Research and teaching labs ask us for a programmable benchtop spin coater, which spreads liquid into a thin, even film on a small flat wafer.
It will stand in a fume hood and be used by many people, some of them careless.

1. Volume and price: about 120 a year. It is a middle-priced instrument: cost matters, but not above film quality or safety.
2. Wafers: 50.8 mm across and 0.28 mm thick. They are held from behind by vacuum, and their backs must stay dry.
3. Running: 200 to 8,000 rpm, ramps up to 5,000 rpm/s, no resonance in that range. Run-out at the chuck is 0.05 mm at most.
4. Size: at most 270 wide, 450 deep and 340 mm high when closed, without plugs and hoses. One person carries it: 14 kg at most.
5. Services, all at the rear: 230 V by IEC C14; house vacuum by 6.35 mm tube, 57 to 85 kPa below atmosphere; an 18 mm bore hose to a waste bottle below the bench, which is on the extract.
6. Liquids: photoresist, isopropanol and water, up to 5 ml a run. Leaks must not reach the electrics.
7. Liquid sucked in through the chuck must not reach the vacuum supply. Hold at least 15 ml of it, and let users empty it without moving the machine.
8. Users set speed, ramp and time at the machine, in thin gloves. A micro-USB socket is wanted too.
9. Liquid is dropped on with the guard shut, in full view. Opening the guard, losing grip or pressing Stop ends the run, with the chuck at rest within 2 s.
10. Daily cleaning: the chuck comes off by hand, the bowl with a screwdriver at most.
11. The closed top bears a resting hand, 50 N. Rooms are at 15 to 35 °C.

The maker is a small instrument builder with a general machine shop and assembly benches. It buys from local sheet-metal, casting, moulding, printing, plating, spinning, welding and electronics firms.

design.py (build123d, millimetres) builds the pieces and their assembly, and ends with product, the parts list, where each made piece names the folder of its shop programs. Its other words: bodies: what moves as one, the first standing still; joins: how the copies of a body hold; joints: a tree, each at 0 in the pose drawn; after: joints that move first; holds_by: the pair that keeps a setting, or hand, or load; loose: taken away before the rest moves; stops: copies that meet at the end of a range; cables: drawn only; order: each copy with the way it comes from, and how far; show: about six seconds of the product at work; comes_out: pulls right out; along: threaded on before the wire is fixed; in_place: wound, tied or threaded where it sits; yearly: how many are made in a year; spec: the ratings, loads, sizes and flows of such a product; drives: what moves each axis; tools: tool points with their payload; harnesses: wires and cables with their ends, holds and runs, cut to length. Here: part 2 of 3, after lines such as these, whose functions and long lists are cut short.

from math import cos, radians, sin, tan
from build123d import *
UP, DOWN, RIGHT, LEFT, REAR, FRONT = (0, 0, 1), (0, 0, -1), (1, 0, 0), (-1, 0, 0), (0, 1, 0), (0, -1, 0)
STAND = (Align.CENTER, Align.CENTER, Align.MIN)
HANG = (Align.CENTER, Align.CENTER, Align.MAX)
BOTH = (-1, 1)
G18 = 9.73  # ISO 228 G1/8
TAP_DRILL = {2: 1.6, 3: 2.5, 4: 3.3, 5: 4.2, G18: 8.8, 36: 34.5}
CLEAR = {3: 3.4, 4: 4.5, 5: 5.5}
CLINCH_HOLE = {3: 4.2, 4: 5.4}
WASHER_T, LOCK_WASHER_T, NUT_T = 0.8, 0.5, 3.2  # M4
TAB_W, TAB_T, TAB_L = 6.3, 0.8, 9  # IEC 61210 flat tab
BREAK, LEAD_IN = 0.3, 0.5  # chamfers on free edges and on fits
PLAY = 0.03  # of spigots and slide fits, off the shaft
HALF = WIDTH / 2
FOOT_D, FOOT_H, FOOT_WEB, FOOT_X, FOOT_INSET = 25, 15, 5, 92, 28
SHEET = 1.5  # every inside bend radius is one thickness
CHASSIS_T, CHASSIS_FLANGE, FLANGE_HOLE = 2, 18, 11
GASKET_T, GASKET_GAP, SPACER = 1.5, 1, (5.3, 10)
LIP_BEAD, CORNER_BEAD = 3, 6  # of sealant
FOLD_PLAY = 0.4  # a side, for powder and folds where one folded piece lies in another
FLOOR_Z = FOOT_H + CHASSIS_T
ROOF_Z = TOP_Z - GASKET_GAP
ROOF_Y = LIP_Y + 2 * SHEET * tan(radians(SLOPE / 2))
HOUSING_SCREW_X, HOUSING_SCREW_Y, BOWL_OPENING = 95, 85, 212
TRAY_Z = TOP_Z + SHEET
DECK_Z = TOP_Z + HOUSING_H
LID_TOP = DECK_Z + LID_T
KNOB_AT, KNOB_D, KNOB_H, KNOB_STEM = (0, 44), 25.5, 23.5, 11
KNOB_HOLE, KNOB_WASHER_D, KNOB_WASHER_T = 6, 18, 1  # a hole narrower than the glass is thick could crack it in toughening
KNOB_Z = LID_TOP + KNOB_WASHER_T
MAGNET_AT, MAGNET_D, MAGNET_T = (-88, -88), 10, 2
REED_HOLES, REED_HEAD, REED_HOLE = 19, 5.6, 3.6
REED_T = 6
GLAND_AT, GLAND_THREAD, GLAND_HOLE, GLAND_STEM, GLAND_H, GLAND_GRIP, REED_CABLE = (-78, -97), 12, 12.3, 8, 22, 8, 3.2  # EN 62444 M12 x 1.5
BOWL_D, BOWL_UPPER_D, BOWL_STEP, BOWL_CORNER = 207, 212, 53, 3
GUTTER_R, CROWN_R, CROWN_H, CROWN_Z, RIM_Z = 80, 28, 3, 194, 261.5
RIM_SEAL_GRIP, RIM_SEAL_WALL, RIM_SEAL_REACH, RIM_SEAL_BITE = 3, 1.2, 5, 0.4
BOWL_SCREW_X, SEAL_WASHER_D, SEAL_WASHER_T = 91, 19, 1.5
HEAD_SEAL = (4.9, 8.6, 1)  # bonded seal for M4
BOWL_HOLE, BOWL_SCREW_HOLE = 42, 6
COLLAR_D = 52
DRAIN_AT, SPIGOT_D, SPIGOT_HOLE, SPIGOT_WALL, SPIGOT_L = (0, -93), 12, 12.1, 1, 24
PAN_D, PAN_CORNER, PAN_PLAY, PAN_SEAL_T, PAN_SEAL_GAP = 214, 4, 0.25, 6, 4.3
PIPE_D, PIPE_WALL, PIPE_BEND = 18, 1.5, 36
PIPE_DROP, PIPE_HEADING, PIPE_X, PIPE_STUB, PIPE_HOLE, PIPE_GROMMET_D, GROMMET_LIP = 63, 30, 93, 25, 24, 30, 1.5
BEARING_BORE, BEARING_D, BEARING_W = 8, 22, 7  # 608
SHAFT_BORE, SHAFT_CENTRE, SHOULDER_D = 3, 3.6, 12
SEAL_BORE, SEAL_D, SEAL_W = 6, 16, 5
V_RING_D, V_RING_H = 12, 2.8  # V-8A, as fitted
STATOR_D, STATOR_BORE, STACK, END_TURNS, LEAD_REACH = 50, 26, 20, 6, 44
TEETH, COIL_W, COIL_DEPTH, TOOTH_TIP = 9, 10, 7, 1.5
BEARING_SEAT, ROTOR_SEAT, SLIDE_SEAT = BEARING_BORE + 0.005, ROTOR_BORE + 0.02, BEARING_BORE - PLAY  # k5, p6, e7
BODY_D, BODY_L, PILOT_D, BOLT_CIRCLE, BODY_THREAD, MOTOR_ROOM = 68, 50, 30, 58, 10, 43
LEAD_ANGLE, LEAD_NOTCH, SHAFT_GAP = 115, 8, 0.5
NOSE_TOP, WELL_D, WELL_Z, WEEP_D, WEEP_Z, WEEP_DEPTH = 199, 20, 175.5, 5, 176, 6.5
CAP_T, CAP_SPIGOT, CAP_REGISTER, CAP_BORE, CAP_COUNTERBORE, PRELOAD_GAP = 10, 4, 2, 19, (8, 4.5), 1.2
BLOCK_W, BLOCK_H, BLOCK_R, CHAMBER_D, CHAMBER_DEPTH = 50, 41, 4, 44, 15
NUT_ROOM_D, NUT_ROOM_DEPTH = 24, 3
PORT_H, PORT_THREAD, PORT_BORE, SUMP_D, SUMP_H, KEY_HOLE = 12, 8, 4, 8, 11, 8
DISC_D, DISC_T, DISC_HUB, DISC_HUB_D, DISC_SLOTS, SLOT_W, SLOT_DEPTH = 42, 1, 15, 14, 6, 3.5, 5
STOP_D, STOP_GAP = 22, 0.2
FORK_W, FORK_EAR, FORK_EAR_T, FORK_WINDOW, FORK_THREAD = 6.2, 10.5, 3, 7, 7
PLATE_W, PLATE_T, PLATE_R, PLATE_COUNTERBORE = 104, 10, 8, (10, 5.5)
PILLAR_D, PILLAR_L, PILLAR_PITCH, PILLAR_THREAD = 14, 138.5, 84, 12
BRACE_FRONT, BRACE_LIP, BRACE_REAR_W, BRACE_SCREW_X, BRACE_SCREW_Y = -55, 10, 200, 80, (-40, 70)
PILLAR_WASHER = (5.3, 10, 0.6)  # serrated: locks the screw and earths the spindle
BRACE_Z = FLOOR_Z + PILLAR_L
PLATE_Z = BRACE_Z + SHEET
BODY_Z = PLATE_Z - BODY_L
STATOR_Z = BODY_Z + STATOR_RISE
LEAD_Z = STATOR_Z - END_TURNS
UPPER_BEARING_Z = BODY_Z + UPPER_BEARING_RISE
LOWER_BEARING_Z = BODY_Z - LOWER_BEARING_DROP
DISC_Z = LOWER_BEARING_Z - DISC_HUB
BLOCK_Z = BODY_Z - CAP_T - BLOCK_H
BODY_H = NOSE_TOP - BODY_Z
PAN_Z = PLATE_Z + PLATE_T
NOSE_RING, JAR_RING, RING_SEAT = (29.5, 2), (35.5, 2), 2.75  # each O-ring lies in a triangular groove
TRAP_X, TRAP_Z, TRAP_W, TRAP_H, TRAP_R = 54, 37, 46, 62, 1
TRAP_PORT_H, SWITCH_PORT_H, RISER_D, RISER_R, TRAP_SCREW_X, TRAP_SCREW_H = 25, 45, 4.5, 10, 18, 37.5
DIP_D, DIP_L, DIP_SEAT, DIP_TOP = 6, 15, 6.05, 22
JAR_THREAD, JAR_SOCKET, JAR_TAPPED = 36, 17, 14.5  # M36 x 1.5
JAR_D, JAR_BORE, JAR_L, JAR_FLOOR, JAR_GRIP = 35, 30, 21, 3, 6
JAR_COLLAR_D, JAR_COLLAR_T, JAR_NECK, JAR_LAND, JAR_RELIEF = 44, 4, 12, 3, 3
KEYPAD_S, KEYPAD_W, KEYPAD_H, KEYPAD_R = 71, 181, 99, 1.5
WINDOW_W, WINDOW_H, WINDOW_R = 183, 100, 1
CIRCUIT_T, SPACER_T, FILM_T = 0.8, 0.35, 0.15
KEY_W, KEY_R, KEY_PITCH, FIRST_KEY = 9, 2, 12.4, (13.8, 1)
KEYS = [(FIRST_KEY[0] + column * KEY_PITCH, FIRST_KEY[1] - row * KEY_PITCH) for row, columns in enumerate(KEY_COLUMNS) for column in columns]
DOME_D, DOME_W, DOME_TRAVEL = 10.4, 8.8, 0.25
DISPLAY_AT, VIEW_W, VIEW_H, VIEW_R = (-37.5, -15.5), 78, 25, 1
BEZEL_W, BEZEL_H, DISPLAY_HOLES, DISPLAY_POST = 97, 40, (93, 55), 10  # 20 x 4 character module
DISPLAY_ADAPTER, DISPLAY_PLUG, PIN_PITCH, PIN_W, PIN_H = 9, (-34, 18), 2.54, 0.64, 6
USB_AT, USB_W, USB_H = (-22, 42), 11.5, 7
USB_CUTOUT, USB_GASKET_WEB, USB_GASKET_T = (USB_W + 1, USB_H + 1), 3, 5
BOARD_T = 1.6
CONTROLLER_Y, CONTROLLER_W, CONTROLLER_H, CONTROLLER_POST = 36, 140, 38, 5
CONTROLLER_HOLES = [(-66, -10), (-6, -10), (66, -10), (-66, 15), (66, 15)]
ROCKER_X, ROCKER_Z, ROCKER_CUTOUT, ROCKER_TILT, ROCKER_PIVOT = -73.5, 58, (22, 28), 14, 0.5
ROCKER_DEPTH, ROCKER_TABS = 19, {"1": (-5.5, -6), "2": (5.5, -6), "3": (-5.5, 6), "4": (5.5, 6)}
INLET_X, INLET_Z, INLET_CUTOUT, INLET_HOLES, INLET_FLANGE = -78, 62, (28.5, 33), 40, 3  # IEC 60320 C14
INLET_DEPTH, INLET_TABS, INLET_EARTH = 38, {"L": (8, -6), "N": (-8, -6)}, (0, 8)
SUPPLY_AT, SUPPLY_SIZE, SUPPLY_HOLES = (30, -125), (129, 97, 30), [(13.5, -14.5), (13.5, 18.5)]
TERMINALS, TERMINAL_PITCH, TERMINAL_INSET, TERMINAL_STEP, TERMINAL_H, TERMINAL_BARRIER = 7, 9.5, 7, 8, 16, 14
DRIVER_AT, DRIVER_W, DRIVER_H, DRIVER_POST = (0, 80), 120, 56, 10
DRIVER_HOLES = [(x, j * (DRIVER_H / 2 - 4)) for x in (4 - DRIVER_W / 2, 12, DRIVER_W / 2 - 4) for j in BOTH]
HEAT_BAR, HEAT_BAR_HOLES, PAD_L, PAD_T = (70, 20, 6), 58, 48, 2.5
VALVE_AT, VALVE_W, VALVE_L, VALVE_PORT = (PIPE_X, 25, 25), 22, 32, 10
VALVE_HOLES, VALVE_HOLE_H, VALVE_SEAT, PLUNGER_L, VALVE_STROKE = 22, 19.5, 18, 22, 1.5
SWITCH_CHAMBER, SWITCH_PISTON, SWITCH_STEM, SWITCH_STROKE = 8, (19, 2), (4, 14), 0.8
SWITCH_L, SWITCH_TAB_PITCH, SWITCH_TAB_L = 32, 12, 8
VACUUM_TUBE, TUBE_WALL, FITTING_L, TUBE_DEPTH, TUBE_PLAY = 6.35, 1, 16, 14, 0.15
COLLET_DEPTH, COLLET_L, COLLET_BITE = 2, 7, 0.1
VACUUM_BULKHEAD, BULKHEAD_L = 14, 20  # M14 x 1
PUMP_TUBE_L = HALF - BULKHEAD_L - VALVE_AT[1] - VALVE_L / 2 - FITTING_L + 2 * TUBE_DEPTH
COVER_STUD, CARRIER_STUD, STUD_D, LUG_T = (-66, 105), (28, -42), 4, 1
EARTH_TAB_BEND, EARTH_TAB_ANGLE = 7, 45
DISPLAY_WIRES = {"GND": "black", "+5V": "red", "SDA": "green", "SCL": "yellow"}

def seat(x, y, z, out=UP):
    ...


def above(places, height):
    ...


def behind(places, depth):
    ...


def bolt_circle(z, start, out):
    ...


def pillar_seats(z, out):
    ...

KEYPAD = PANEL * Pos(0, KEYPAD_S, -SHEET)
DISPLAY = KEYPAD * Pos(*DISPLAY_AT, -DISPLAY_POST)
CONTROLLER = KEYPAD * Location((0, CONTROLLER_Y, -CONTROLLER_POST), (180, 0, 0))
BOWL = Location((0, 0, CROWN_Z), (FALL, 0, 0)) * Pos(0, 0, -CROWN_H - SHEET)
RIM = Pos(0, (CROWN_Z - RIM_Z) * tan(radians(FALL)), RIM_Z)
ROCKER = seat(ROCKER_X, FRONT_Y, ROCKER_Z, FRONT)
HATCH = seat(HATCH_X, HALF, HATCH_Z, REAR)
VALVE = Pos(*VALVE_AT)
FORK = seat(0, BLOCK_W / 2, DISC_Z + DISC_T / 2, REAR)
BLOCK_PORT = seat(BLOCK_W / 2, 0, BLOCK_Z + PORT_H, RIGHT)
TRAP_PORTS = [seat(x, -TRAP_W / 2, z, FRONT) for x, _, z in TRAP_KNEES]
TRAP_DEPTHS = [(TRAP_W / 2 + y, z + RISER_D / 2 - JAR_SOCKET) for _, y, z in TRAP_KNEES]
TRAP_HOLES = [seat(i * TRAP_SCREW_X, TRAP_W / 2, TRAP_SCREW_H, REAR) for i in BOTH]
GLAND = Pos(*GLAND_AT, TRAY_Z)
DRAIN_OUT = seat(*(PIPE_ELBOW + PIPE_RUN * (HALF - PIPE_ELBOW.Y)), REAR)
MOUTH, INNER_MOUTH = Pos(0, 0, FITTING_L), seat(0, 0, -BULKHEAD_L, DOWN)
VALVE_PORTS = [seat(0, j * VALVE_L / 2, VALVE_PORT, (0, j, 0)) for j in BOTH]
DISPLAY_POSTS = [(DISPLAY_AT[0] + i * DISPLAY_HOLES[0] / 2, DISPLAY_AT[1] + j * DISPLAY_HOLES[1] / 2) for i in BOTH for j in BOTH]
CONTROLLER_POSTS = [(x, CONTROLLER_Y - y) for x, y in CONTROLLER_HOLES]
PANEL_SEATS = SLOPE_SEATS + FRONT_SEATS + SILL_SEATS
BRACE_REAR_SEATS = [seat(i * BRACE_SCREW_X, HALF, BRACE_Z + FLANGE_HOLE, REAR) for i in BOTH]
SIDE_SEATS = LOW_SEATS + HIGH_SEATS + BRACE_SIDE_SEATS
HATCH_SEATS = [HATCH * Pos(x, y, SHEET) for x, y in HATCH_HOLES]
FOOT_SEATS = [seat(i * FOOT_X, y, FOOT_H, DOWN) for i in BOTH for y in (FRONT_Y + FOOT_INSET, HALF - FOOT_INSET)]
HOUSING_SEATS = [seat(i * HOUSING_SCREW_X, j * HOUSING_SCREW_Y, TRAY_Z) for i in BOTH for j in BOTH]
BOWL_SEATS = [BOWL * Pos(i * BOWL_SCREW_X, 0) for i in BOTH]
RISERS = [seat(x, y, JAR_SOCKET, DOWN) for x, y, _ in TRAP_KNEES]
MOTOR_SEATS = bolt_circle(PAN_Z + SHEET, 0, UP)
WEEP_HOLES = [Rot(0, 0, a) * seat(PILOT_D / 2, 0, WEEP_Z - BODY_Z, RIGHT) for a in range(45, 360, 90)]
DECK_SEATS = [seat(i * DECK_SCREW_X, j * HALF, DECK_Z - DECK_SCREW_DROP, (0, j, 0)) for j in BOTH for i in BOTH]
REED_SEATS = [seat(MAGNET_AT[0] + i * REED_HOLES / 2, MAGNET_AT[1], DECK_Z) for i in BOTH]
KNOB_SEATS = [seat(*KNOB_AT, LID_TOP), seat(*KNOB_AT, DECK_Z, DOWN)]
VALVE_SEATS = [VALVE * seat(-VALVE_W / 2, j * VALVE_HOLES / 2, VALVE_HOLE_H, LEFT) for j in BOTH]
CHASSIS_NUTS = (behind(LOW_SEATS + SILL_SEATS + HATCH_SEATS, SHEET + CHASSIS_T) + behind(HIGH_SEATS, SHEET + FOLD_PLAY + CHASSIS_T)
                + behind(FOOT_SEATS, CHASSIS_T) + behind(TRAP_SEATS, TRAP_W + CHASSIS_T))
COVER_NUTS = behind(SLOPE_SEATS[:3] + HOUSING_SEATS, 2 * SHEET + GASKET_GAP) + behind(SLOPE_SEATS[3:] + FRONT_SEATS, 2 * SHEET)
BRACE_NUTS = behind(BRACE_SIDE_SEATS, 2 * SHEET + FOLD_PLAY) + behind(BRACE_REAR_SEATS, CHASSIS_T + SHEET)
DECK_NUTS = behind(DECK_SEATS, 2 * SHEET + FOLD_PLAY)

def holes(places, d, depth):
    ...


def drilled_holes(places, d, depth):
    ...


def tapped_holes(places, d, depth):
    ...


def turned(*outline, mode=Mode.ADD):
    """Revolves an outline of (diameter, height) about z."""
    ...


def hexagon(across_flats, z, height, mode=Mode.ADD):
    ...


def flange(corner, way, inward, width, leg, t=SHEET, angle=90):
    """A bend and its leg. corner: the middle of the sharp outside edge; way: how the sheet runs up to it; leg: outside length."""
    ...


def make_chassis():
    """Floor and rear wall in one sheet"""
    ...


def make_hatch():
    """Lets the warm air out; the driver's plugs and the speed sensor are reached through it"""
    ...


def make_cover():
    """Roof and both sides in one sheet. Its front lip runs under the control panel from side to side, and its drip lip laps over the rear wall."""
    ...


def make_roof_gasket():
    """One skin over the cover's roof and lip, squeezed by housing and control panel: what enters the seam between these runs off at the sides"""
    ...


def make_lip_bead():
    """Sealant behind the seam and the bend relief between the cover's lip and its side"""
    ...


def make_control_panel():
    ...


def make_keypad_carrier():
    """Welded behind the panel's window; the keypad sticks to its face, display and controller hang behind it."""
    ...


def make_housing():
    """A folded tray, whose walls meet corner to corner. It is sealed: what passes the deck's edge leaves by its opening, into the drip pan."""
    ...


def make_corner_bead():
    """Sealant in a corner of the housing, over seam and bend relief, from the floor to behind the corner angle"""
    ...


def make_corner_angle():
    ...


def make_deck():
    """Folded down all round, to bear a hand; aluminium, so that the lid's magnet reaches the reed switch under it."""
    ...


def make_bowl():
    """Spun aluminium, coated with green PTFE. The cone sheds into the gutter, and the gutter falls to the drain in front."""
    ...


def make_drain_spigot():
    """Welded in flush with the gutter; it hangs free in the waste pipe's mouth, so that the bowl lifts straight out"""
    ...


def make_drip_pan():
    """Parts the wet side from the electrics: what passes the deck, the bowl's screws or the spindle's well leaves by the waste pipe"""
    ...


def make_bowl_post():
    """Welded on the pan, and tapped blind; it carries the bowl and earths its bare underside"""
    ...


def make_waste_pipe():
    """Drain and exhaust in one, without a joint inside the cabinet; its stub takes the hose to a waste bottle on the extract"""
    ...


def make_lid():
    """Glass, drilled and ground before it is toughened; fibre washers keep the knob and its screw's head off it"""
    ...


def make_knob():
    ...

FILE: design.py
def make_spindle_housing():
    """Holds stator and upper bearing. Its nose rises through pan and bowl into the chuck's skirt; the well in it weeps into the pan"""
    stator, bearing, well = STATOR_Z + STACK - BODY_Z, UPPER_BEARING_Z - BODY_Z, WELL_Z - BODY_Z
    shoulder, pilot, neck, way_in = bearing + BEARING_W + PRELOAD_GAP, PILOT_D - 0.05, BEARING_BORE + 2 * SHAFT_GAP, BEARING_D + 2 * LEAD_IN
    with BuildPart() as housing:
        turned((STATOR_D + 2 * LEAD_IN, 0), (BODY_D - 2 * BREAK, 0), (BODY_D, BREAK), (BODY_D, BODY_L - BREAK), (BODY_D - 2 * BREAK, BODY_L),
               (pilot, BODY_L), (pilot, BODY_H - 3 * LEAD_IN), (pilot - 2 * LEAD_IN, BODY_H),
               (WELL_D + 2 * BREAK, BODY_H), (WELL_D, BODY_H - BREAK), (WELL_D, well), (neck, well),
               (neck, shoulder), (BEARING_D, shoulder), (BEARING_D, bearing - 1 + LEAD_IN), (way_in, bearing - 1), (way_in, MOTOR_ROOM),  # bearing seat, H7
               (STATOR_D - 2, MOTOR_ROOM), (STATOR_D - 2, stator), (STATOR_D, stator), (STATOR_D, LEAD_IN))  # stator bore, H7
        drilled_holes(WEEP_HOLES, WEEP_D, WEEP_DEPTH)
        with BuildSketch(Rot(0, 0, LEAD_ANGLE) * seat(BODY_D / 2, 0, 0, RIGHT)):
            Rectangle(LEAD_NOTCH, 2 * (LEAD_Z - BODY_Z) + LEAD_NOTCH)
        extrude(amount=-(BODY_D - STATOR_D) / 2 - 1, mode=Mode.SUBTRACT)
        tapped_holes(bolt_circle(BODY_L, 0, UP) + bolt_circle(0, 0, DOWN), 4, BODY_THREAD)
    return housing.part


def make_bearing_cap():
    """Spigots centre it in the housing and the vacuum block on it"""
    spigot, register, floor, low = STATOR_D - PLAY, CHAMBER_D - PLAY, LOWER_BEARING_Z - BODY_Z, -CAP_T - CAP_REGISTER
    with BuildPart() as cap:
        turned((BEARING_D + 2 * LEAD_IN, CAP_SPIGOT), (spigot - 2 * LEAD_IN, CAP_SPIGOT), (spigot, CAP_SPIGOT - LEAD_IN), (spigot, 0),
               (BODY_D - 2 * BREAK, 0), (BODY_D, -BREAK), (BODY_D, BREAK - CAP_T), (BODY_D - 2 * BREAK, -CAP_T),
               (register, -CAP_T), (register, low + LEAD_IN), (register - 2 * LEAD_IN, low),
               (CAP_BORE, low), (CAP_BORE, floor), (BEARING_D, floor), (BEARING_D, CAP_SPIGOT - LEAD_IN))  # bearing seat, H7
        holes(bolt_circle(-CAP_T, 0, DOWN), CLEAR[4], CAP_T)
        holes(bolt_circle(-CAP_T, 0, DOWN), *CAP_COUNTERBORE)
        holes(bolt_circle(-CAP_T, 45, DOWN), 4, CAP_T)  # M4
    return cap.part


def make_speed_disc():
    """Six pulses a turn. Its hub clamps the lower bearing's inner ring; its shoulder meets the cap when the chuck is pulled, and spares the wave washer"""
    stop = BODY_Z - CAP_T - CAP_REGISTER - STOP_GAP - DISC_Z
    with BuildPart() as disc:
        turned((BEARING_BORE, 0), (DISC_D, 0), (DISC_D, DISC_T), (STOP_D, DISC_T), (STOP_D, stop), (DISC_HUB_D, stop), (DISC_HUB_D, DISC_HUB - 1), (SHOULDER_D, DISC_HUB),
               (BEARING_BORE + 2 * BREAK, DISC_HUB), (BEARING_BORE, DISC_HUB - BREAK))
        fillet(disc.edges().filter_by(GeomType.CIRCLE).sort_by_distance((STOP_D / 2, 0, DISC_T))[0], 1.5)
        with BuildSketch():
            with PolarLocations(DISC_D / 2, DISC_SLOTS):
                SlotOverall(2 * SLOT_DEPTH, SLOT_W)
        extrude(amount=DISC_T, mode=Mode.SUBTRACT)
    return disc.part


def make_vacuum_block():
    """Houses speed disc and lip seal. Air and what is sucked in with it leave by a G1/8 port, which drains the sump under the shaft"""
    own = Pos(0, 0, -BLOCK_Z)
    floor = BLOCK_H - CHAMBER_DEPTH
    seal = floor - NUT_ROOM_DEPTH
    with BuildPart() as block:
        with BuildSketch():
            RectangleRounded(BLOCK_W, BLOCK_W, BLOCK_R)
        extrude(amount=BLOCK_H)
        turned((0, BLOCK_H), (CHAMBER_D + 2 * LEAD_IN, BLOCK_H), (CHAMBER_D, BLOCK_H - LEAD_IN), (CHAMBER_D, floor), (NUT_ROOM_D, floor), (NUT_ROOM_D, seal),
               (SEAL_D + 2 * LEAD_IN, seal), (SEAL_D, seal - LEAD_IN), (SEAL_D, seal - SEAL_W), (SUMP_D, seal - SEAL_W), (SUMP_D, SUMP_H), (0, SUMP_H), mode=Mode.SUBTRACT)
        holes(bolt_circle(0, 45, DOWN), CLEAR[4], BLOCK_H)
        tapped_holes([own * BLOCK_PORT], G18, PORT_THREAD)
        drilled_holes([own * BLOCK_PORT], PORT_BORE, BLOCK_W / 2)
        with Locations((0, CHAMBER_D / 2, floor)):
            Box(FORK_WINDOW, BLOCK_W - CHAMBER_D, CHAMBER_DEPTH, align=STAND, mode=Mode.SUBTRACT)
        tapped_holes([own * FORK * Pos(0, -FORK_EAR)], 3, FORK_THREAD)
    return block.part


def make_trap_head():
    """Its three G1/8 ports look through the rear wall. The spindle's line ends in the dip tube; valve and vacuum switch draw from above the jar's rim"""
    core = TAP_DRILL[JAR_THREAD]
    with BuildPart() as head:
        with BuildSketch():
            RectangleRounded(TRAP_W, TRAP_W, TRAP_R)
        extrude(amount=TRAP_H)
        turned((0, JAR_SOCKET), (core, JAR_SOCKET), (core, JAR_TAPPED), (JAR_THREAD, JAR_TAPPED), (JAR_THREAD, RING_SEAT), (JAR_THREAD + 2 * RING_SEAT, 0), (0, 0), mode=Mode.SUBTRACT)
        tapped_holes(TRAP_PORTS, G18, PORT_THREAD)
        for port, riser, (bore, rise) in zip(TRAP_PORTS, RISERS, TRAP_DEPTHS):
            drilled_holes([port], PORT_BORE, bore)
            drilled_holes([riser], RISER_D, rise)
        holes(RISERS[:1], DIP_SEAT, DIP_TOP - JAR_SOCKET)
        holes(TRAP_HOLES, CLEAR[4], TRAP_W)
    return head.part


def make_dip_tube():
    """Leads the drops past the other two risers, to below the jar's rim"""
    return make_ring(PORT_BORE, DIP_D, DIP_L)


def make_catch_jar():
    """Clear, so that its level shows; it takes 17 ml below the dip tube. It hangs 16 above the bench and is free after 12, unscrewed by its knurled foot"""
    root, relief, floor = JAR_THREAD - 2.4, JAR_LAND + JAR_RELIEF, JAR_FLOOR - JAR_L
    with BuildPart() as jar:
        turned((0, -JAR_L), (JAR_D - 2, -JAR_L), (JAR_D, 1 - JAR_L), (JAR_D, -JAR_COLLAR_T), (JAR_COLLAR_D, -JAR_COLLAR_T), (JAR_COLLAR_D, 0),
               (JAR_THREAD, 0), (JAR_THREAD, JAR_LAND), (root, JAR_LAND), (root, relief),
               (JAR_THREAD, relief), (JAR_THREAD, JAR_NECK - 1), (JAR_THREAD - 2, JAR_NECK), (JAR_BORE, JAR_NECK), (JAR_BORE, floor), (0, floor))
    return jar.part


def make_pump_tube():
    """Too short to be bent into place: it goes into the inlet first, and the valve is slid on it"""
    with BuildPart() as tube:
        with BuildSketch():
            Circle(VACUUM_TUBE / 2)
            Circle(VACUUM_TUBE / 2 - TUBE_WALL, mode=Mode.SUBTRACT)
        extrude(amount=PUMP_TUBE_L)
    return tube.part


def make_motor_plate():
    """Takes the spindle's pilot and four face screws, and carries the drip pan"""
    with BuildPart() as plate:
        with BuildSketch():
            RectangleRounded(PLATE_W, PLATE_W, PLATE_R)
            Circle(PILOT_D / 2, mode=Mode.SUBTRACT)
        extrude(amount=PLATE_T)
        chamfer(plate.edges().filter_by(Axis.Z, reverse=True), LEAD_IN)
        turned((0, PLATE_T), (PILOT_D + 2 * RING_SEAT, PLATE_T), (PILOT_D, PLATE_T - RING_SEAT), (0, PLATE_T - RING_SEAT), mode=Mode.SUBTRACT)
        holes(bolt_circle(PLATE_T, 0, UP), CLEAR[4], PLATE_T)
        holes(pillar_seats(PLATE_T, UP), CLEAR[5], PLATE_T)
        holes(pillar_seats(PLATE_T, UP), *PLATE_COUNTERBORE)
    return plate.part


def make_spindle_brace():
    """Clamped between pillars and motor plate and screwed to three walls, so that the spindle's rocking resonances lie above its top speed"""
    side, rear = HALF - SHEET - FOLD_PLAY, HALF - CHASSIS_T
    first, last = BRACE_FRONT + 2 * SHEET, HALF - CHASSIS_FLANGE - 2
    with BuildPart() as brace:
        with BuildSketch(Plane((0, first, BRACE_Z))):
            Rectangle(2 * side - 4 * SHEET, last - first, align=(Align.CENTER, Align.MIN))
            Rectangle(BRACE_REAR_W, rear - 2 * SHEET - first, align=(Align.CENTER, Align.MIN))
        extrude(amount=SHEET)
        flange((0, BRACE_FRONT, PLATE_Z), FRONT, DOWN, 2 * side - 4 * SHEET, BRACE_LIP)
        flange((0, rear, BRACE_Z), REAR, UP, BRACE_REAR_W, CHASSIS_FLANGE)
        for i in BOTH:
            flange((i * side, (first + last) / 2, PLATE_Z), (i, 0, 0), DOWN, last - first, CHASSIS_FLANGE)
        holes([(0, 0, PLATE_Z)], BODY_D + 2, SHEET)
        holes(pillar_seats(PLATE_Z, UP), CLEAR[5], SHEET)
        holes(BRACE_NUTS, CLINCH_HOLE[4], SHEET)
    return brace.part


def make_pillar():
    """Tapped M5 at both ends"""
    with BuildPart() as pillar:
        Cylinder(PILLAR_D / 2, PILLAR_L, align=STAND)
        chamfer(pillar.edges().filter_by(GeomType.CIRCLE), LEAD_IN)
        tapped_holes([seat(0, 0, 0, DOWN), seat(0, 0, PILLAR_L)], 5, PILLAR_THREAD)
    return pillar.part


# Keypad and boards


def keypad_outline():
    with BuildSketch() as outline:
        RectangleRounded(KEYPAD_W, KEYPAD_H, KEYPAD_R)
        with Locations(USB_AT):
            SlotOverall(USB_W, USB_H, mode=Mode.SUBTRACT)
    return outline.sketch


def make_keypad_film():
    """One unbroken clear face over keys and display."""
    with BuildPart() as film:
        extrude(keypad_outline(), FILM_T)
    return film.part


def make_keypad_spacer():
    """Blue film, adhesive on both sides; it is cut away at the display, and cages a dome at each of the 18 keys."""
    with BuildPart() as spacer:
        with BuildSketch():
            add(keypad_outline())
            with Locations(DISPLAY_AT):
                RectangleRounded(VIEW_W, VIEW_H, VIEW_R, mode=Mode.SUBTRACT)
            with Locations(*KEYS):
                RectangleRounded(KEY_W, KEY_W, KEY_R, mode=Mode.SUBTRACT)
        extrude(amount=SPACER_T)
    return spacer.part


def make_key_circuit():
    """The keypad's conductor layer, with a JST PH socket on its back"""
    with BuildPart() as circuit:
        with BuildSketch():
            add(keypad_outline())
            with Locations(DISPLAY_AT):
                RectangleRounded(VIEW_W + 3, VIEW_H + 3, 1, mode=Mode.SUBTRACT)
        extrude(amount=CIRCUIT_T)
    return circuit.part


def make_keypad_bead():
    """Sealant in the bottom of the groove round the keypad; it shuts the lap between control panel and carrier"""
    with BuildPart() as bead:
        with BuildSketch():
            RectangleRounded(WINDOW_W, WINDOW_H, WINDOW_R)
            RectangleRounded(KEYPAD_W, KEYPAD_H, KEYPAD_R, mode=Mode.SUBTRACT)
        extrude(amount=CIRCUIT_T + SPACER_T)
    return bead.part


def make_usb_gasket():
    """Squeezed by 30% between carrier and controller, it walls the USB opening off from the cabinet"""
    with BuildPart() as gasket:
        with BuildSketch():
            SlotOverall(*[size + 2 * USB_GASKET_WEB for size in USB_CUTOUT])
            SlotOverall(*USB_CUTOUT, mode=Mode.SUBTRACT)
        extrude(amount=USB_GASKET_T)
    return gasket.part


def bare_board(width, height, screws):
    with BuildPart() as board:
        with BuildSketch():
            RectangleRounded(width, height, 2)
        extrude(amount=BOARD_T)
        holes([(x, y, BOARD_T) for x, y in screws], 3.2, BOARD_T)
    return board.part


def make_controller_board():
    return bare_board(CONTROLLER_W, CONTROLLER_H, CONTROLLER_HOLES)


def make_driver_board():
    return bare_board(DRIVER_W, DRIVER_H, DRIVER_HOLES)


def make_heat_bar():
    """Leads the bridge transistors' heat into the chassis"""
    with BuildPart() as bar:
        Box(*HEAT_BAR, align=STAND)
        holes([(i * HEAT_BAR_HOLES / 2, 0, HEAT_BAR[2]) for i in BOTH], 3, HEAT_BAR[2])  # M3
    return bar.part


# Standard parts


def make_ring(bore, outside, height):
    with BuildPart() as ring:
        turned((bore, 0), (outside, 0), (outside, height), (bore, height))
    return ring.part


def shank(d, length):
    return (0, -length), (0.78 * d, -length), (d, 0.12 * d - length)


def make_pan_screw(d, length):
    head, height = {2: (4, 1.6), 3: (5.6, 2.4), 4: (8, 3.1)}[d]  # ISO 7045
    with BuildPart() as screw:
        turned(*shank(d, length), (d, 0), (head, 0), (head, height), (0, height))
        fillet(screw.edges().filter_by(GeomType.CIRCLE).sort_by(Axis.Z)[-1], 0.6 * height)
        with BuildSketch(Plane.XZ, Plane.YZ):
            Polygon((-0.15 * d, 0.3 * height), (0.15 * d, 0.3 * height), (0.5 * d, height), (-0.5 * d, height), align=None)
        extrude(amount=0.12 * d, both=True, mode=Mode.SUBTRACT)
    return screw.part


def make_cap_screw(d, length):
    head, key = {4: (7, 3), 5: (8.5, 4)}[d]  # ISO 4762
    with BuildPart() as screw:
        turned(*shank(d, length), (d, 0), (head, 0), (head, 0.9 * d), (0.9 * head, d), (0, d))
        hexagon(key, 0.45 * d, d, Mode.SUBTRACT)
    return screw.part


def make_reed_screw():
    with BuildPart() as screw:  # DIN 963 M3 x 12
        turned(*shank(3, 12), (3, (3 - REED_HEAD) / 2), (REED_HEAD, 0), (0, 0))
        Box(REED_HEAD + 1, 0.8, 0.7, rotation=(0, 0, 25), align=HANG, mode=Mode.SUBTRACT)
    return screw.part


def make_nut(d, across_flats, height):
    with BuildPart() as nut:
        hexagon(across_flats, 0, height)
        holes([(0, 0, height)], d, height)
    return nut.part


def make_clinch_nut():
    d, body, height = 4, 7.9, 2
    with BuildPart() as nut:
        turned((d, -0.9), (CLINCH_HOLE[d], -0.9), (CLINCH_HOLE[d], 0), (body, 0), (body, height), (d, height))
    return nut.part


def make_earth_stud(length):
    with BuildPart() as stud:
        turned((0, 0), (STUD_D, 0), (STUD_D, length - 0.5), (3.1, length), (0, length))
    return stud.part


def make_earth_tab():
    """Lets the earth wire be pulled off a panel that is taken away."""
    flat = EARTH_TAB_BEND - 2 * TAB_T * tan(radians(EARTH_TAB_ANGLE / 2))
    with BuildPart() as tab:
        with BuildSketch():
            Circle(STUD_D)
            Rectangle(TAB_W, flat, align=(Align.CENTER, Align.MIN))
            Circle(STUD_D / 2 + 0.15, mode=Mode.SUBTRACT)
        extrude(amount=TAB_T)
        flange((0, EARTH_TAB_BEND, 0), REAR, UP, TAB_W, TAB_L, TAB_T, EARTH_TAB_ANGLE)
    return tab.part


def make_o_ring(bore, cord):
    with BuildPart() as ring:
        Torus((bore + cord) / 2, cord / 2)
    return ring.part


def make_bearing_ring(seat_d, race_d):
    with BuildPart() as ring:
        turned((seat_d, 0), (race_d, 0), (race_d, 2), (race_d - 1.5, BEARING_W / 2), (race_d, BEARING_W - 2), (race_d, BEARING_W), (seat_d, BEARING_W))
    return ring.part


def make_wave_washer():
    """Three waves, 1.8 high when free, 19 N as fitted and 25 N at the shaft's stop; drawn squeezed, 0.2 higher than its gap."""
    strip, steps = 0.2, 6
    rise = PRELOAD_GAP + 0.2 - strip
    with BuildPart() as washer:
        for wave in range(3):
            for k in range(2 * steps + 1):
                with BuildSketch(Plane.XZ.rotated((0, 0, 120 * wave + 60 * k / steps))):
                    with Locations((9.4, strip / 2 + rise * (1 - cos(radians(180 * k / steps))) / 2)):
                        Rectangle(2.8, strip)
            loft(ruled=True)
    return washer.part


def make_lip_seal():
    """Its lip faces the air side, which presses it on the journal."""
    with BuildPart() as seal:
        turned((SEAL_D + 0.2, SEAL_W), (SEAL_D + 0.2, 1), (SEAL_D - 0.4, 0), (SEAL_BORE + 1.5, 0), (SEAL_BORE - 0.3, SEAL_W - 1.5), (SEAL_BORE + 0.4, SEAL_W - 0.8),
               (SEAL_BORE + 1.6, SEAL_W - 0.8), (SEAL_BORE + 3.5, 1.2), (SEAL_D - 2.4, 1.2), (SEAL_D - 2.4, SEAL_W))
    return seal.part


def make_v_ring():
    """Turns with the shaft and keeps liquid and vapour from the upper bearing; its lip, bent back by 0.9, is drawn 0.4 into the face that it wipes."""
    with BuildPart() as ring:
        turned((SLIDE_SEAT - 0.2, V_RING_H), (SLIDE_SEAT - 0.2, 0.5), (9, 0.5), (V_RING_D, -0.4), (V_RING_D, 0.3), (9.4, 0.9), (V_RING_D, 1.1), (V_RING_D, V_RING_H))
    return ring.part


def make_rim_seal():
    """Its channel grips the bowl's rim; its lip, bent down by 2, is drawn 0.4 into the deck."""
    wall, grip, top = RIM_SEAL_WALL, RIM_SEAL_GRIP, DECK_Z - SHEET + RIM_SEAL_BITE - RIM_Z
    inner, outer = BOWL_UPPER_D + RIM_SEAL_BITE, BOWL_UPPER_D + 2 * SHEET - RIM_SEAL_BITE
    tip = inner - 2 * wall - 2 * RIM_SEAL_REACH
    with BuildPart() as seal:
        turned((inner - 2 * wall, -grip), (inner, -grip), (inner, 0), (outer, 0), (outer, -grip), (outer + 2 * wall, -grip), (outer + 2 * wall, wall),
               (outer, wall), (tip + 2 * wall, top), (tip, top), (inner - 2 * wall, wall))
    return seal.part


def make_grommet(bore, hole, outside, wall=SHEET):
    with BuildPart() as grommet:
        turned((bore, GROMMET_LIP), (outside, GROMMET_LIP), (outside, 0), (hole, 0), (hole, -wall), (outside, -wall), (outside, -wall - GROMMET_LIP), (bore, -wall - GROMMET_LIP))
    return grommet.part


def make_cable_gland():
    """Body, seal and cap nut as one, drawn tight on the cable"""
    with BuildPart() as gland:
        turned((0, -GLAND_STEM), (GLAND_THREAD, -GLAND_STEM), (GLAND_THREAD, 5.5), (16.7, 5.5), (16.7, 16), (GLAND_THREAD, GLAND_H), (0, GLAND_H))
        hexagon(15, 0, 3.5)
        holes([(0, 0, GLAND_H)], REED_CABLE - COLLET_BITE, GLAND_GRIP)
        holes([(0, 0, GLAND_H - GLAND_GRIP)], 6.5, GLAND_H + GLAND_STEM - GLAND_GRIP)
    return gland.part


def make_foot():
    with BuildPart() as foot:
        turned((CLEAR[4], 0), (FOOT_D, 0), (FOOT_D - 4, FOOT_H), (11, FOOT_H), (11, FOOT_WEB), (CLEAR[4], FOOT_WEB))
        fillet(foot.edges().group_by(Axis.Z)[-1], 1)
    return foot.part


def make_tie_mount():
    with BuildPart() as mount:
        Box(19, 19, 1.5, align=STAND)
        Box(6, 9, 5, align=STAND)
        with Locations((0, 0, 1.5)):
            Box(6, 5, 2, align=STAND, mode=Mode.SUBTRACT)
    return mount.part


def make_thermal_pad():
    """Drawn 0.5 into the board that squeezes it."""
    with BuildPart() as pad:
        Box(PAD_L, HEAT_BAR[1], PAD_T, align=STAND)
    return pad.part


def make_dome():
    """Stands on its four corners."""
    with BuildPart() as dome:
        with BuildSketch(Plane.XZ):
            with BuildLine():
                under, over = [TangentArc((0, top), (DOME_D / 2, top - DOME_TRAVEL), tangent=(1, 0)) for top in (DOME_TRAVEL, SPACER_T)]
                Line(under @ 0, over @ 0)
                Line(under @ 1, over @ 1)
            make_face()
        revolve(axis=Axis.Z)
        Box(DOME_W, DOME_W, 1, mode=Mode.INTERSECT)
    return dome.part


def tube_sockets(mouths, tube):
    """Behind a lead-in, collet and seal bite on the tube."""
    holes(mouths, tube - COLLET_BITE, TUBE_DEPTH)
    holes(mouths, tube + TUBE_PLAY, COLLET_DEPTH)
    holes(above(mouths, -COLLET_DEPTH - COLLET_L), tube + TUBE_PLAY, TUBE_DEPTH - COLLET_DEPTH - COLLET_L)


def make_fitting(thread, tube, across_flats):
    """Straight push-in fitting."""
    with BuildPart() as fitting:
        turned((0, -6), (thread, -6), (thread, 0), (tube + 6, 0), (tube + 6, FITTING_L - 3), (tube + 2, FITTING_L - 3), (tube + 2, FITTING_L - 1.5), (tube + 5, FITTING_L - 1.5), (tube + 5, FITTING_L), (0, FITTING_L))
        hexagon(across_flats, 0, 6)
        tube_sockets([MOUTH], tube)
        holes([(0, 0, FITTING_L)], tube - 2, FITTING_L + 6)
    return fitting.part


def make_bulkhead(thread, tube):
    """Push-in union through a wall."""
    with BuildPart() as union:
        turned((0, -BULKHEAD_L), (tube + 5, -BULKHEAD_L), (tube + 5, 3 - BULKHEAD_L), (thread, 3 - BULKHEAD_L), (thread, 9), (tube + 2, 9), (tube + 2, 10.5), (tube + 5, 10.5), (tube + 5, 12), (0, 12))
        hexagon(thread + 3, 0, 5)
        tube_sockets([seat(0, 0, 12), INNER_MOUTH], tube)
        holes([(0, 0, 12)], tube - 2, BULKHEAD_L + 12)
    return union.part


# Bought units


def make_stator():
    """Laminations, a coil on each tooth, the ring that holds the Hall sensors, and the sleeve of the leads."""
    with BuildPart() as stator:
        add(make_ring(STATOR_BORE, STATOR_D - 0.04, STACK))
        with PolarLocations(STATOR_BORE / 2, TEETH, 180 / TEETH):
            Box(2 * TOOTH_TIP, 2, STACK, align=STAND, mode=Mode.SUBTRACT)
        with BuildSketch(*[place * seat(0, 0, STACK / 2, RIGHT) for place in PolarLocations(STATOR_BORE / 2 + TOOTH_TIP, TEETH)]):
            SlotOverall(STACK + 2 * END_TURNS, COIL_W, rotation=90)
        extrude(amount=COIL_DEPTH)
        with Locations((0, 0, -END_TURNS - 2)):
            add(make_ring(STATOR_BORE + 2, STATOR_D - 4, 4))
        with Locations(Rot(0, 0, LEAD_ANGLE) * seat(LEAD_REACH, 0, -END_TURNS, RIGHT)):
            Cylinder(3.5, LEAD_REACH - 20, align=HANG)
    return stator.part


def make_speed_sensor():
    with BuildPart() as fork:
        with Locations((0, 0, FORK_EAR_T)):
            Box(FORK_W, 12, 11.5, align=HANG)
        with Locations((0, 0.5 - FORK_EAR)):
            Box(FORK_W, 8, FORK_EAR_T, align=STAND)
        with Locations((0, 0, -1)):
            Box(FORK_W, 3.1, 8, align=HANG, mode=Mode.SUBTRACT)
        holes([(0, -FORK_EAR, FORK_EAR_T)], 3.2, FORK_EAR_T)
    return fork.part

def make_vacuum_switch():
    """The room behind the diaphragm breathes through the hollow setting screw."""
    bore, guide, roof = SWITCH_PISTON[0] + 0.1, SWITCH_STEM[0] + 1, SWITCH_CHAMBER + SWITCH_STROKE + SWITCH_PISTON[1]
    with BuildPart() as switch:
        hexagon(14, 0, 6)
        turned((0, -6), (G18, -6), (G18, 6), (25, 6), (25, 18), (21, 18), (21, SWITCH_L), (0, SWITCH_L))
        turned((0, -6), (3, -6), (3, SWITCH_CHAMBER), (bore, SWITCH_CHAMBER), (bore, roof), (guide, roof), (guide, 27), (2, 27), (2, 30), (5, 30), (5, SWITCH_L), (0, SWITCH_L), mode=Mode.SUBTRACT)
        with Locations(*[(i * SWITCH_TAB_PITCH / 2, 0, SWITCH_L) for i in BOTH]):
            Box(TAB_T, 4.8, SWITCH_TAB_L, align=STAND)
    return switch.part


def make_switch_diaphragm():
    """The vacuum draws it toward the port, against its spring, and its stem closes the contact."""
    with BuildPart() as diaphragm:
        for d, height in (SWITCH_PISTON, SWITCH_STEM):
            Cylinder(d / 2, height, align=STAND)
    return diaphragm.part


def make_valve():
    """Pump port behind, chuck port in front, vent through the top of the coil."""
    with BuildPart() as valve:
        Box(VALVE_W, VALVE_L, 24, align=STAND)
        with BuildSketch(Plane.XY.offset(24)):
            RectangleRounded(VALVE_W - 1, 28, 4)
        extrude(amount=30)
        hexagon(13, 54, 5)
        holes(VALVE_PORTS, G18, 8)
        holes(VALVE_PORTS[:1], 4, VALVE_L / 2 - 2.6)
        holes(VALVE_PORTS[1:], 4, VALVE_L / 2 + 1.5)
        holes([(0, 0, VALVE_SEAT), (0, -5.5, VALVE_SEAT)], 2.5, VALVE_SEAT - VALVE_PORT)
        top = VALVE_SEAT + PLUNGER_L + VALVE_STROKE
        turned((0, VALVE_SEAT), (14, VALVE_SEAT), (14, VALVE_SEAT + 4), (8.1, VALVE_SEAT + 4), (8.1, top), (1.5, top), (1.5, 59), (0, 59), mode=Mode.SUBTRACT)
        holes([VALVE.inverse() * place for place in VALVE_SEATS], CLEAR[3], VALVE_W)
    return valve.part


def make_valve_plunger():
    with BuildPart() as plunger:
        Cylinder(4, PLUNGER_L, align=STAND)
        holes([(i * 4, 0, PLUNGER_L) for i in BOTH], 2, PLUNGER_L)  # vent flutes
    return plunger.part


def make_power_supply():
    """Seven screw terminals under a hinged cover, on a step at its left end: L, N, earth, two minus, two plus."""
    length, width, height = SUPPLY_SIZE
    row, screw = TERMINAL_INSET - length / 2, make_pan_screw(3, 6)
    with BuildPart() as supply:
        Box(length, width, height, align=STAND)
        with Locations((row, 0, TERMINAL_STEP)):
            Box(2 * TERMINAL_INSET, width - 2, height, align=STAND, mode=Mode.SUBTRACT)
            Box(12, TERMINALS * TERMINAL_PITCH, TERMINAL_H - TERMINAL_STEP, align=STAND)
            with GridLocations(0, TERMINAL_PITCH, 1, TERMINALS + 1):
                Box(12, 1.2, TERMINAL_BARRIER, align=STAND)
            with Locations((0, 0, TERMINAL_BARRIER)):
                Box(2 * TERMINAL_INSET, TERMINALS * TERMINAL_PITCH + 1.2, 1, align=STAND)
        with Locations((row, 0, TERMINAL_H + LUG_T)):
            with GridLocations(0, TERMINAL_PITCH, 1, TERMINALS):
                add(screw)
        with Locations((TERMINAL_INSET, 0, height)):
            with GridLocations(8, 28, 12, 3):
                Box(3, 22, 1, align=HANG, mode=Mode.SUBTRACT)
        holes([seat(x, y, 0, DOWN) for x, y in SUPPLY_HOLES], 3, 5)
    return supply.part


def make_mains_inlet():
    """IEC 60320 C14 above a fuse drawer, on a filter can with three tabs."""
    with BuildPart() as inlet:
        with BuildSketch():
            RectangleRounded(INLET_HOLES + 9, INLET_CUTOUT[1] + 3, 5)
        extrude(amount=INLET_FLANGE)
        with BuildSketch():
            RectangleRounded(INLET_CUTOUT[0] - 0.5, INLET_CUTOUT[1] - 0.5, 2)
        extrude(amount=-INLET_DEPTH)
        with BuildSketch(Plane.XY.offset(INLET_FLANGE)):
            Polygon((-12.2, -2.5), (12.2, -2.5), (12.2, 9), (7.2, 14), (-7.2, 14), (-12.2, 9), align=None)
        extrude(amount=-17, mode=Mode.SUBTRACT)
        for x, y, length in ((-7, 3.7, 12), (7, 3.7, 12), (0, 7.7, 15)):  # the earth pin leads
            with Locations((x, y, INLET_FLANGE - 17)):
                Box(2, 4, length, align=STAND)
        with Locations((0, -10, INLET_FLANGE)):
            Box(24, 9, 1, align=STAND)
        with Locations(*[(x, y, -INLET_DEPTH) for x, y in (*INLET_TABS.values(), INLET_EARTH)]):
            Box(TAB_T, TAB_W, TAB_L, align=HANG)
        holes([(i * INLET_HOLES / 2, 0, INLET_FLANGE) for i in BOTH], CLEAR[3], INLET_FLANGE)
    return inlet.part


def make_switch_body():
    width, height = ROCKER_CUTOUT
    with BuildPart() as body:
        with BuildSketch():
            RectangleRounded(width + 3, height + 3, 1.5)
        extrude(amount=2.5)
        Box(width - 0.2, height - 0.2, ROCKER_DEPTH, align=HANG)
        with BuildSketch(Plane.YZ):
            Polygon((height / 2 - 0.1, -8), (height / 2 + 0.6, -SHEET), (height / 2 - 0.1, -SHEET), align=None)
            mirror(about=Plane.YZ)
        extrude(amount=5, both=True)
        with Locations((0, 0, 2.5)):
            Box(19, 24.6, 10, align=HANG, mode=Mode.SUBTRACT)
        with Locations((0, 0, ROCKER_PIVOT)):
            Cylinder(1.05, 21, rotation=(0, 90, 0), mode=Mode.SUBTRACT)
        with Locations(*[(x, y, -ROCKER_DEPTH) for x, y in ROCKER_TABS.values()]):
            Box(TAB_W, TAB_T, TAB_L, align=HANG)
    return body.part


def make_rocker():
    with BuildPart() as rocker:
        with BuildSketch(Plane.YZ):
            Circle(12)
            with Locations((0, 45)):
                Circle(40, mode=Mode.SUBTRACT)
            with Locations((0, -13)):
                Rectangle(26, 20, mode=Mode.SUBTRACT)
        extrude(amount=9.25, both=True)
        Cylinder(1, 20.8, rotation=(0, 90, 0))
    return rocker.part


def make_display():
    """Character module with a two-wire adapter on its back; z = 0 is the front of its board."""
    with BuildPart() as display:
        Box(98, 60, BOARD_T, align=HANG)
        Box(BEZEL_W, BEZEL_H, 9.5, align=STAND)
        with Locations((0, 0, 9.5)):
            Box(76, 25.2, 0.4, align=HANG, mode=Mode.SUBTRACT)
        with Locations((-20, 18, -BOARD_T)):
            Box(42, 19, DISPLAY_ADAPTER, align=HANG)
        with Locations((*DISPLAY_PLUG, -BOARD_T - DISPLAY_ADAPTER)):
            with GridLocations(PIN_PITCH, 0, len(DISPLAY_WIRES), 1):
                Box(PIN_W, PIN_W, PIN_H, align=HANG)
        holes([(x - DISPLAY_AT[0], y - DISPLAY_AT[1]) for x, y in DISPLAY_POSTS], CLEAR[3], BOARD_T)
    return display.part


def make_usb_socket():
    with BuildPart() as socket:  # USB micro-B, upright
        with BuildSketch():
            RectangleRounded(7.5, 2.5, 0.8)
        extrude(amount=5.5)
        with BuildSketch(Plane.XY.offset(5.5)):
            RectangleRounded(6.9, 1.85, 0.5)
            Rectangle(5, 0.6, mode=Mode.SUBTRACT)
        extrude(amount=-3.5, mode=Mode.SUBTRACT)
    return socket.part


def make_reed_switch():
    with BuildPart() as switch:
        with Locations((0, -4)):
            Box(REED_HOLES + 8, 14, REED_T, align=HANG)
        holes([(i * REED_HOLES / 2, 0) for i in BOTH], 3.2, REED_T)
    return switch.part


if __name__ == "__main__":
    m3x6, m4x8, m4x12 = make_pan_screw(3, 6), make_pan_screw(4, 8), make_pan_screw(4, 12)
    m3x30, m4x14, m4x20, m4x50, m5x12 = make_pan_screw(3, 30), make_cap_screw(4, 14), make_cap_screw(4, 20), make_cap_screw(4, 50), make_cap_screw(5, 12)
    washer, lock_washer, seal_washer = make_ring(4.3, 9, WASHER_T), make_ring(4.3, 8, LOCK_WASHER_T), make_ring(4.2, SEAL_WASHER_D, SEAL_WASHER_T)
    nut_m3, nut_m4, clinch_m4 = make_nut(3, 5.5, 2.4), make_nut(4, 7, NUT_T), make_clinch_nut()
    long_post, short_post = make_ring(3, CLINCH_HOLE[3], DISPLAY_POST), make_ring(3, CLINCH_HOLE[3], CONTROLLER_POST)
    inner_ring, outer_ring = make_bearing_ring(BEARING_BORE, 12.5), make_bearing_ring(BEARING_D, 12.6)
    corner, pillar, tie_mount, fitting, dome = make_corner_angle(), make_pillar(), make_tie_mount(), make_fitting(G18, VACUUM_TUBE, 13), make_dome()
    bearings = [Pos(0, 0, LOWER_BEARING_Z), Pos(0, 0, UPPER_BEARING_Z)]
    assembly = Compound(children=[
        Location() * make_chassis(),  # Chassis-1
        *[place * clinch_m4 for place in CHASSIS_NUTS],  # Chassis nut
        *[place * make_foot() for place in FOOT_SEATS],  # Foot
        *[place * washer for place in above(FOOT_SEATS, FOOT_WEB)],  # Foot washer
        *[place * m4x12 for place in above(FOOT_SEATS, FOOT_WEB + WASHER_T)],  # Foot screw
        HATCH * make_hatch(),  # Hatch-1
        *[place * lock_washer for place in HATCH_SEATS],  # Hatch washer
        *[place * m4x8 for place in above(HATCH_SEATS, LOCK_WASHER_T)],  # Hatch screw
        Location() * make_cover(),  # Cover-1
        *[place * clinch_m4 for place in COVER_NUTS],  # Cover nut
        *[place * washer for place in SIDE_SEATS],  # Cover washer
        *[place * m4x8 for place in above(SIDE_SEATS, WASHER_T)],  # Cover screw
        *[Pos(i * (HALF - SHEET - LIP_BEAD / 2), ROOF_Y, ROOF_Z - 2 * SHEET) * make_lip_bead() for i in BOTH],  # Lip bead
        Location() * make_roof_gasket(),  # Roof gasket-1
        Location() * make_control_panel(),  # Control panel-1
        *[place * washer for place in PANEL_SEATS],  # Panel washer
        *[place * m4x8 for place in above(PANEL_SEATS, WASHER_T)],  # Panel screw

        KEYPAD * make_keypad_carrier(),  # Keypad carrier-1
        KEYPAD * make_key_circuit(),  # Key circuit-1
        KEYPAD * Pos(0, 0, CIRCUIT_T) * make_keypad_spacer(),  # Keypad spacer-1
        *[KEYPAD * Pos(x, y, CIRCUIT_T) * dome for x, y in KEYS],  # Key dome
        KEYPAD * Pos(0, 0, CIRCUIT_T + SPACER_T) * make_keypad_film(),  # Keypad film-1
        KEYPAD * make_keypad_bead(),  # Keypad bead-1
        KEYPAD * Pos(*USB_AT, -(SHEET + CONTROLLER_POST + USB_GASKET_T) / 2) * make_usb_gasket(),  # USB gasket-1
        *[place * long_post for place in behind([KEYPAD * Pos(x, y) for x, y in DISPLAY_POSTS], 0)],  # Display standoff
        DISPLAY * make_display(),  # Display-1
        *[place * m3x6 for place in behind([KEYPAD * Pos(x, y) for x, y in DISPLAY_POSTS], DISPLAY_POST + BOARD_T)],  # Display screw
        *[place * short_post for place in behind([KEYPAD * Pos(x, y) for x, y in CONTROLLER_POSTS], 0)],  # Controller standoff
        CONTROLLER * make_controller_board(),  # Controller board-1
        KEYPAD * Pos(*USB_AT, -CONTROLLER_POST) * make_usb_socket(),  # USB socket-1
        *[CONTROLLER * Pos(x, y, BOARD_T) * m3x6 for x, y in CONTROLLER_HOLES],  # Controller screw
        ROCKER * make_switch_body(),  # Power switch-1
        ROCKER * Location((0, 0, ROCKER_PIVOT), (-ROCKER_TILT, 0, 0)) * make_rocker(),  # Rocker-1

        Location() * make_housing(),  # Housing-1
        *[Rot(0, 0, a) * Pos(-HALF - SHEET, -HALF - SHEET, LID_TOP) * corner for a in range(0, 360, 90)],  # Corner angle
        *[Rot(0, 0, a) * Pos(SHEET - HALF, SHEET - HALF, TRAY_Z) * make_corner_bead() for a in range(0, 360, 90)],  # Corner bead
        *[place * make_ring(*SPACER, GASKET_GAP) for place in behind(HOUSING_SEATS, SHEET)],  # Housing spacer
        *[place * make_ring(*HEAD_SEAL) for place in HOUSING_SEATS],  # Housing washer
        *[place * m4x8 for place in above(HOUSING_SEATS, HEAD_SEAL[2])],  # Housing screw
        GLAND * make_cable_gland(),  # Cable gland-1
        seat(*GLAND_AT, ROOF_Z - SHEET, DOWN) * make_nut(GLAND_THREAD, 15, 2.8),  # Gland nut-1
        BOWL * make_bowl(),  # Bowl-1
        BOWL * Pos(*DRAIN_AT, SHEET - SPIGOT_L) * make_drain_spigot(),  # Drain spigot-1
        BOWL * Pos(0, 0, CROWN_H + SHEET) * make_grommet(PILOT_D - 1, BOWL_HOLE, COLLAR_D),  # Splash collar-1
        RIM * make_rim_seal(),  # Rim seal-1
        *[place * seal_washer for place in above(BOWL_SEATS, SHEET)],  # Sealing washer
        *[place * make_ring(*HEAD_SEAL) for place in above(BOWL_SEATS, SHEET + SEAL_WASHER_T)],  # Bowl washer
        *[place * make_pan_screw(4, 10) for place in above(BOWL_SEATS, SHEET + SEAL_WASHER_T + HEAD_SEAL[2])],  # Bowl screw
        Pos(0, 0, PAN_Z - 0.4 * NOSE_RING[1]) * make_o_ring(*NOSE_RING),  # Nose O-ring-1
        Pos(0, 0, PAN_Z) * make_drip_pan(),  # Drip pan-1
        *[place * make_bowl_post() for place in BOWL_SEATS],  # Bowl post
        seat(0, 0, ROOF_Z - SHEET, DOWN) * make_ring(BOWL_OPENING, BOWL_OPENING + 2 * PAN_SEAL_T, PAN_SEAL_T),  # Pan seal-1
        Location() * make_waste_pipe(),  # Waste pipe-1
        DRAIN_OUT * make_grommet(PIPE_D, PIPE_HOLE, PIPE_GROMMET_D, CHASSIS_T),  # Pipe grommet-1
        Location() * make_deck(),  # Deck-1
        *[place * clinch_m4 for place in DECK_NUTS],  # Deck nut
        *[place * washer for place in DECK_SEATS],  # Deck washer
        *[place * m4x8 for place in above(DECK_SEATS, WASHER_T)],  # Deck screw
        Pos(*MAGNET_AT, DECK_Z - SHEET) * make_reed_switch(),  # Reed switch-1
        *[place * make_reed_screw() for place in REED_SEATS],  # Reed screw
        *[place * nut_m3 for place in behind(REED_SEATS, SHEET + REED_T)],  # Reed nut

        Pos(0, 0, DECK_Z) * make_lid(),  # Lid-1
        Pos(*KNOB_AT, KNOB_Z) * make_knob(),  # Knob-1
        *[place * make_ring(4.3, KNOB_WASHER_D, KNOB_WASHER_T) for place in KNOB_SEATS],  # Knob washer
        seat(*KNOB_AT, DECK_Z - KNOB_WASHER_T, DOWN) * m4x12,  # Knob screw-1
        Pos(*MAGNET_AT, LID_TOP) * make_ring(0, MAGNET_D, MAGNET_T),  # Lid magnet-1

        *[place * pillar for place in pillar_seats(FLOOR_Z, UP)],  # Pillar
        *[place * make_ring(*PILLAR_WASHER) for place in pillar_seats(FOOT_H, DOWN)],  # Pillar washer
        *[place * m5x12 for place in pillar_seats(FOOT_H - PILLAR_WASHER[2], DOWN)],  # Pillar screw
        Location() * make_spindle_brace(),  # Spindle brace-1
        *[place * clinch_m4 for place in BRACE_NUTS],  # Brace nut
        *[place * washer for place in BRACE_REAR_SEATS],  # Brace washer
        *[place * m4x8 for place in above(BRACE_REAR_SEATS, WASHER_T)],  # Brace screw
        Pos(0, 0, PLATE_Z) * make_motor_plate(),  # Motor plate-1
        *[place * m5x12 for place in pillar_seats(PAN_Z - PLATE_COUNTERBORE[1], UP)],  # Plate screw
        Pos(0, 0, BODY_Z) * make_spindle_housing(),  # Spindle housing-1
        *[place * make_ring(*HEAD_SEAL) for place in MOTOR_SEATS],  # Motor washer
        *[place * m4x20 for place in above(MOTOR_SEATS, HEAD_SEAL[2])],  # Motor screw
        Pos(0, 0, STATOR_Z) * make_stator(),  # Motor stator-1
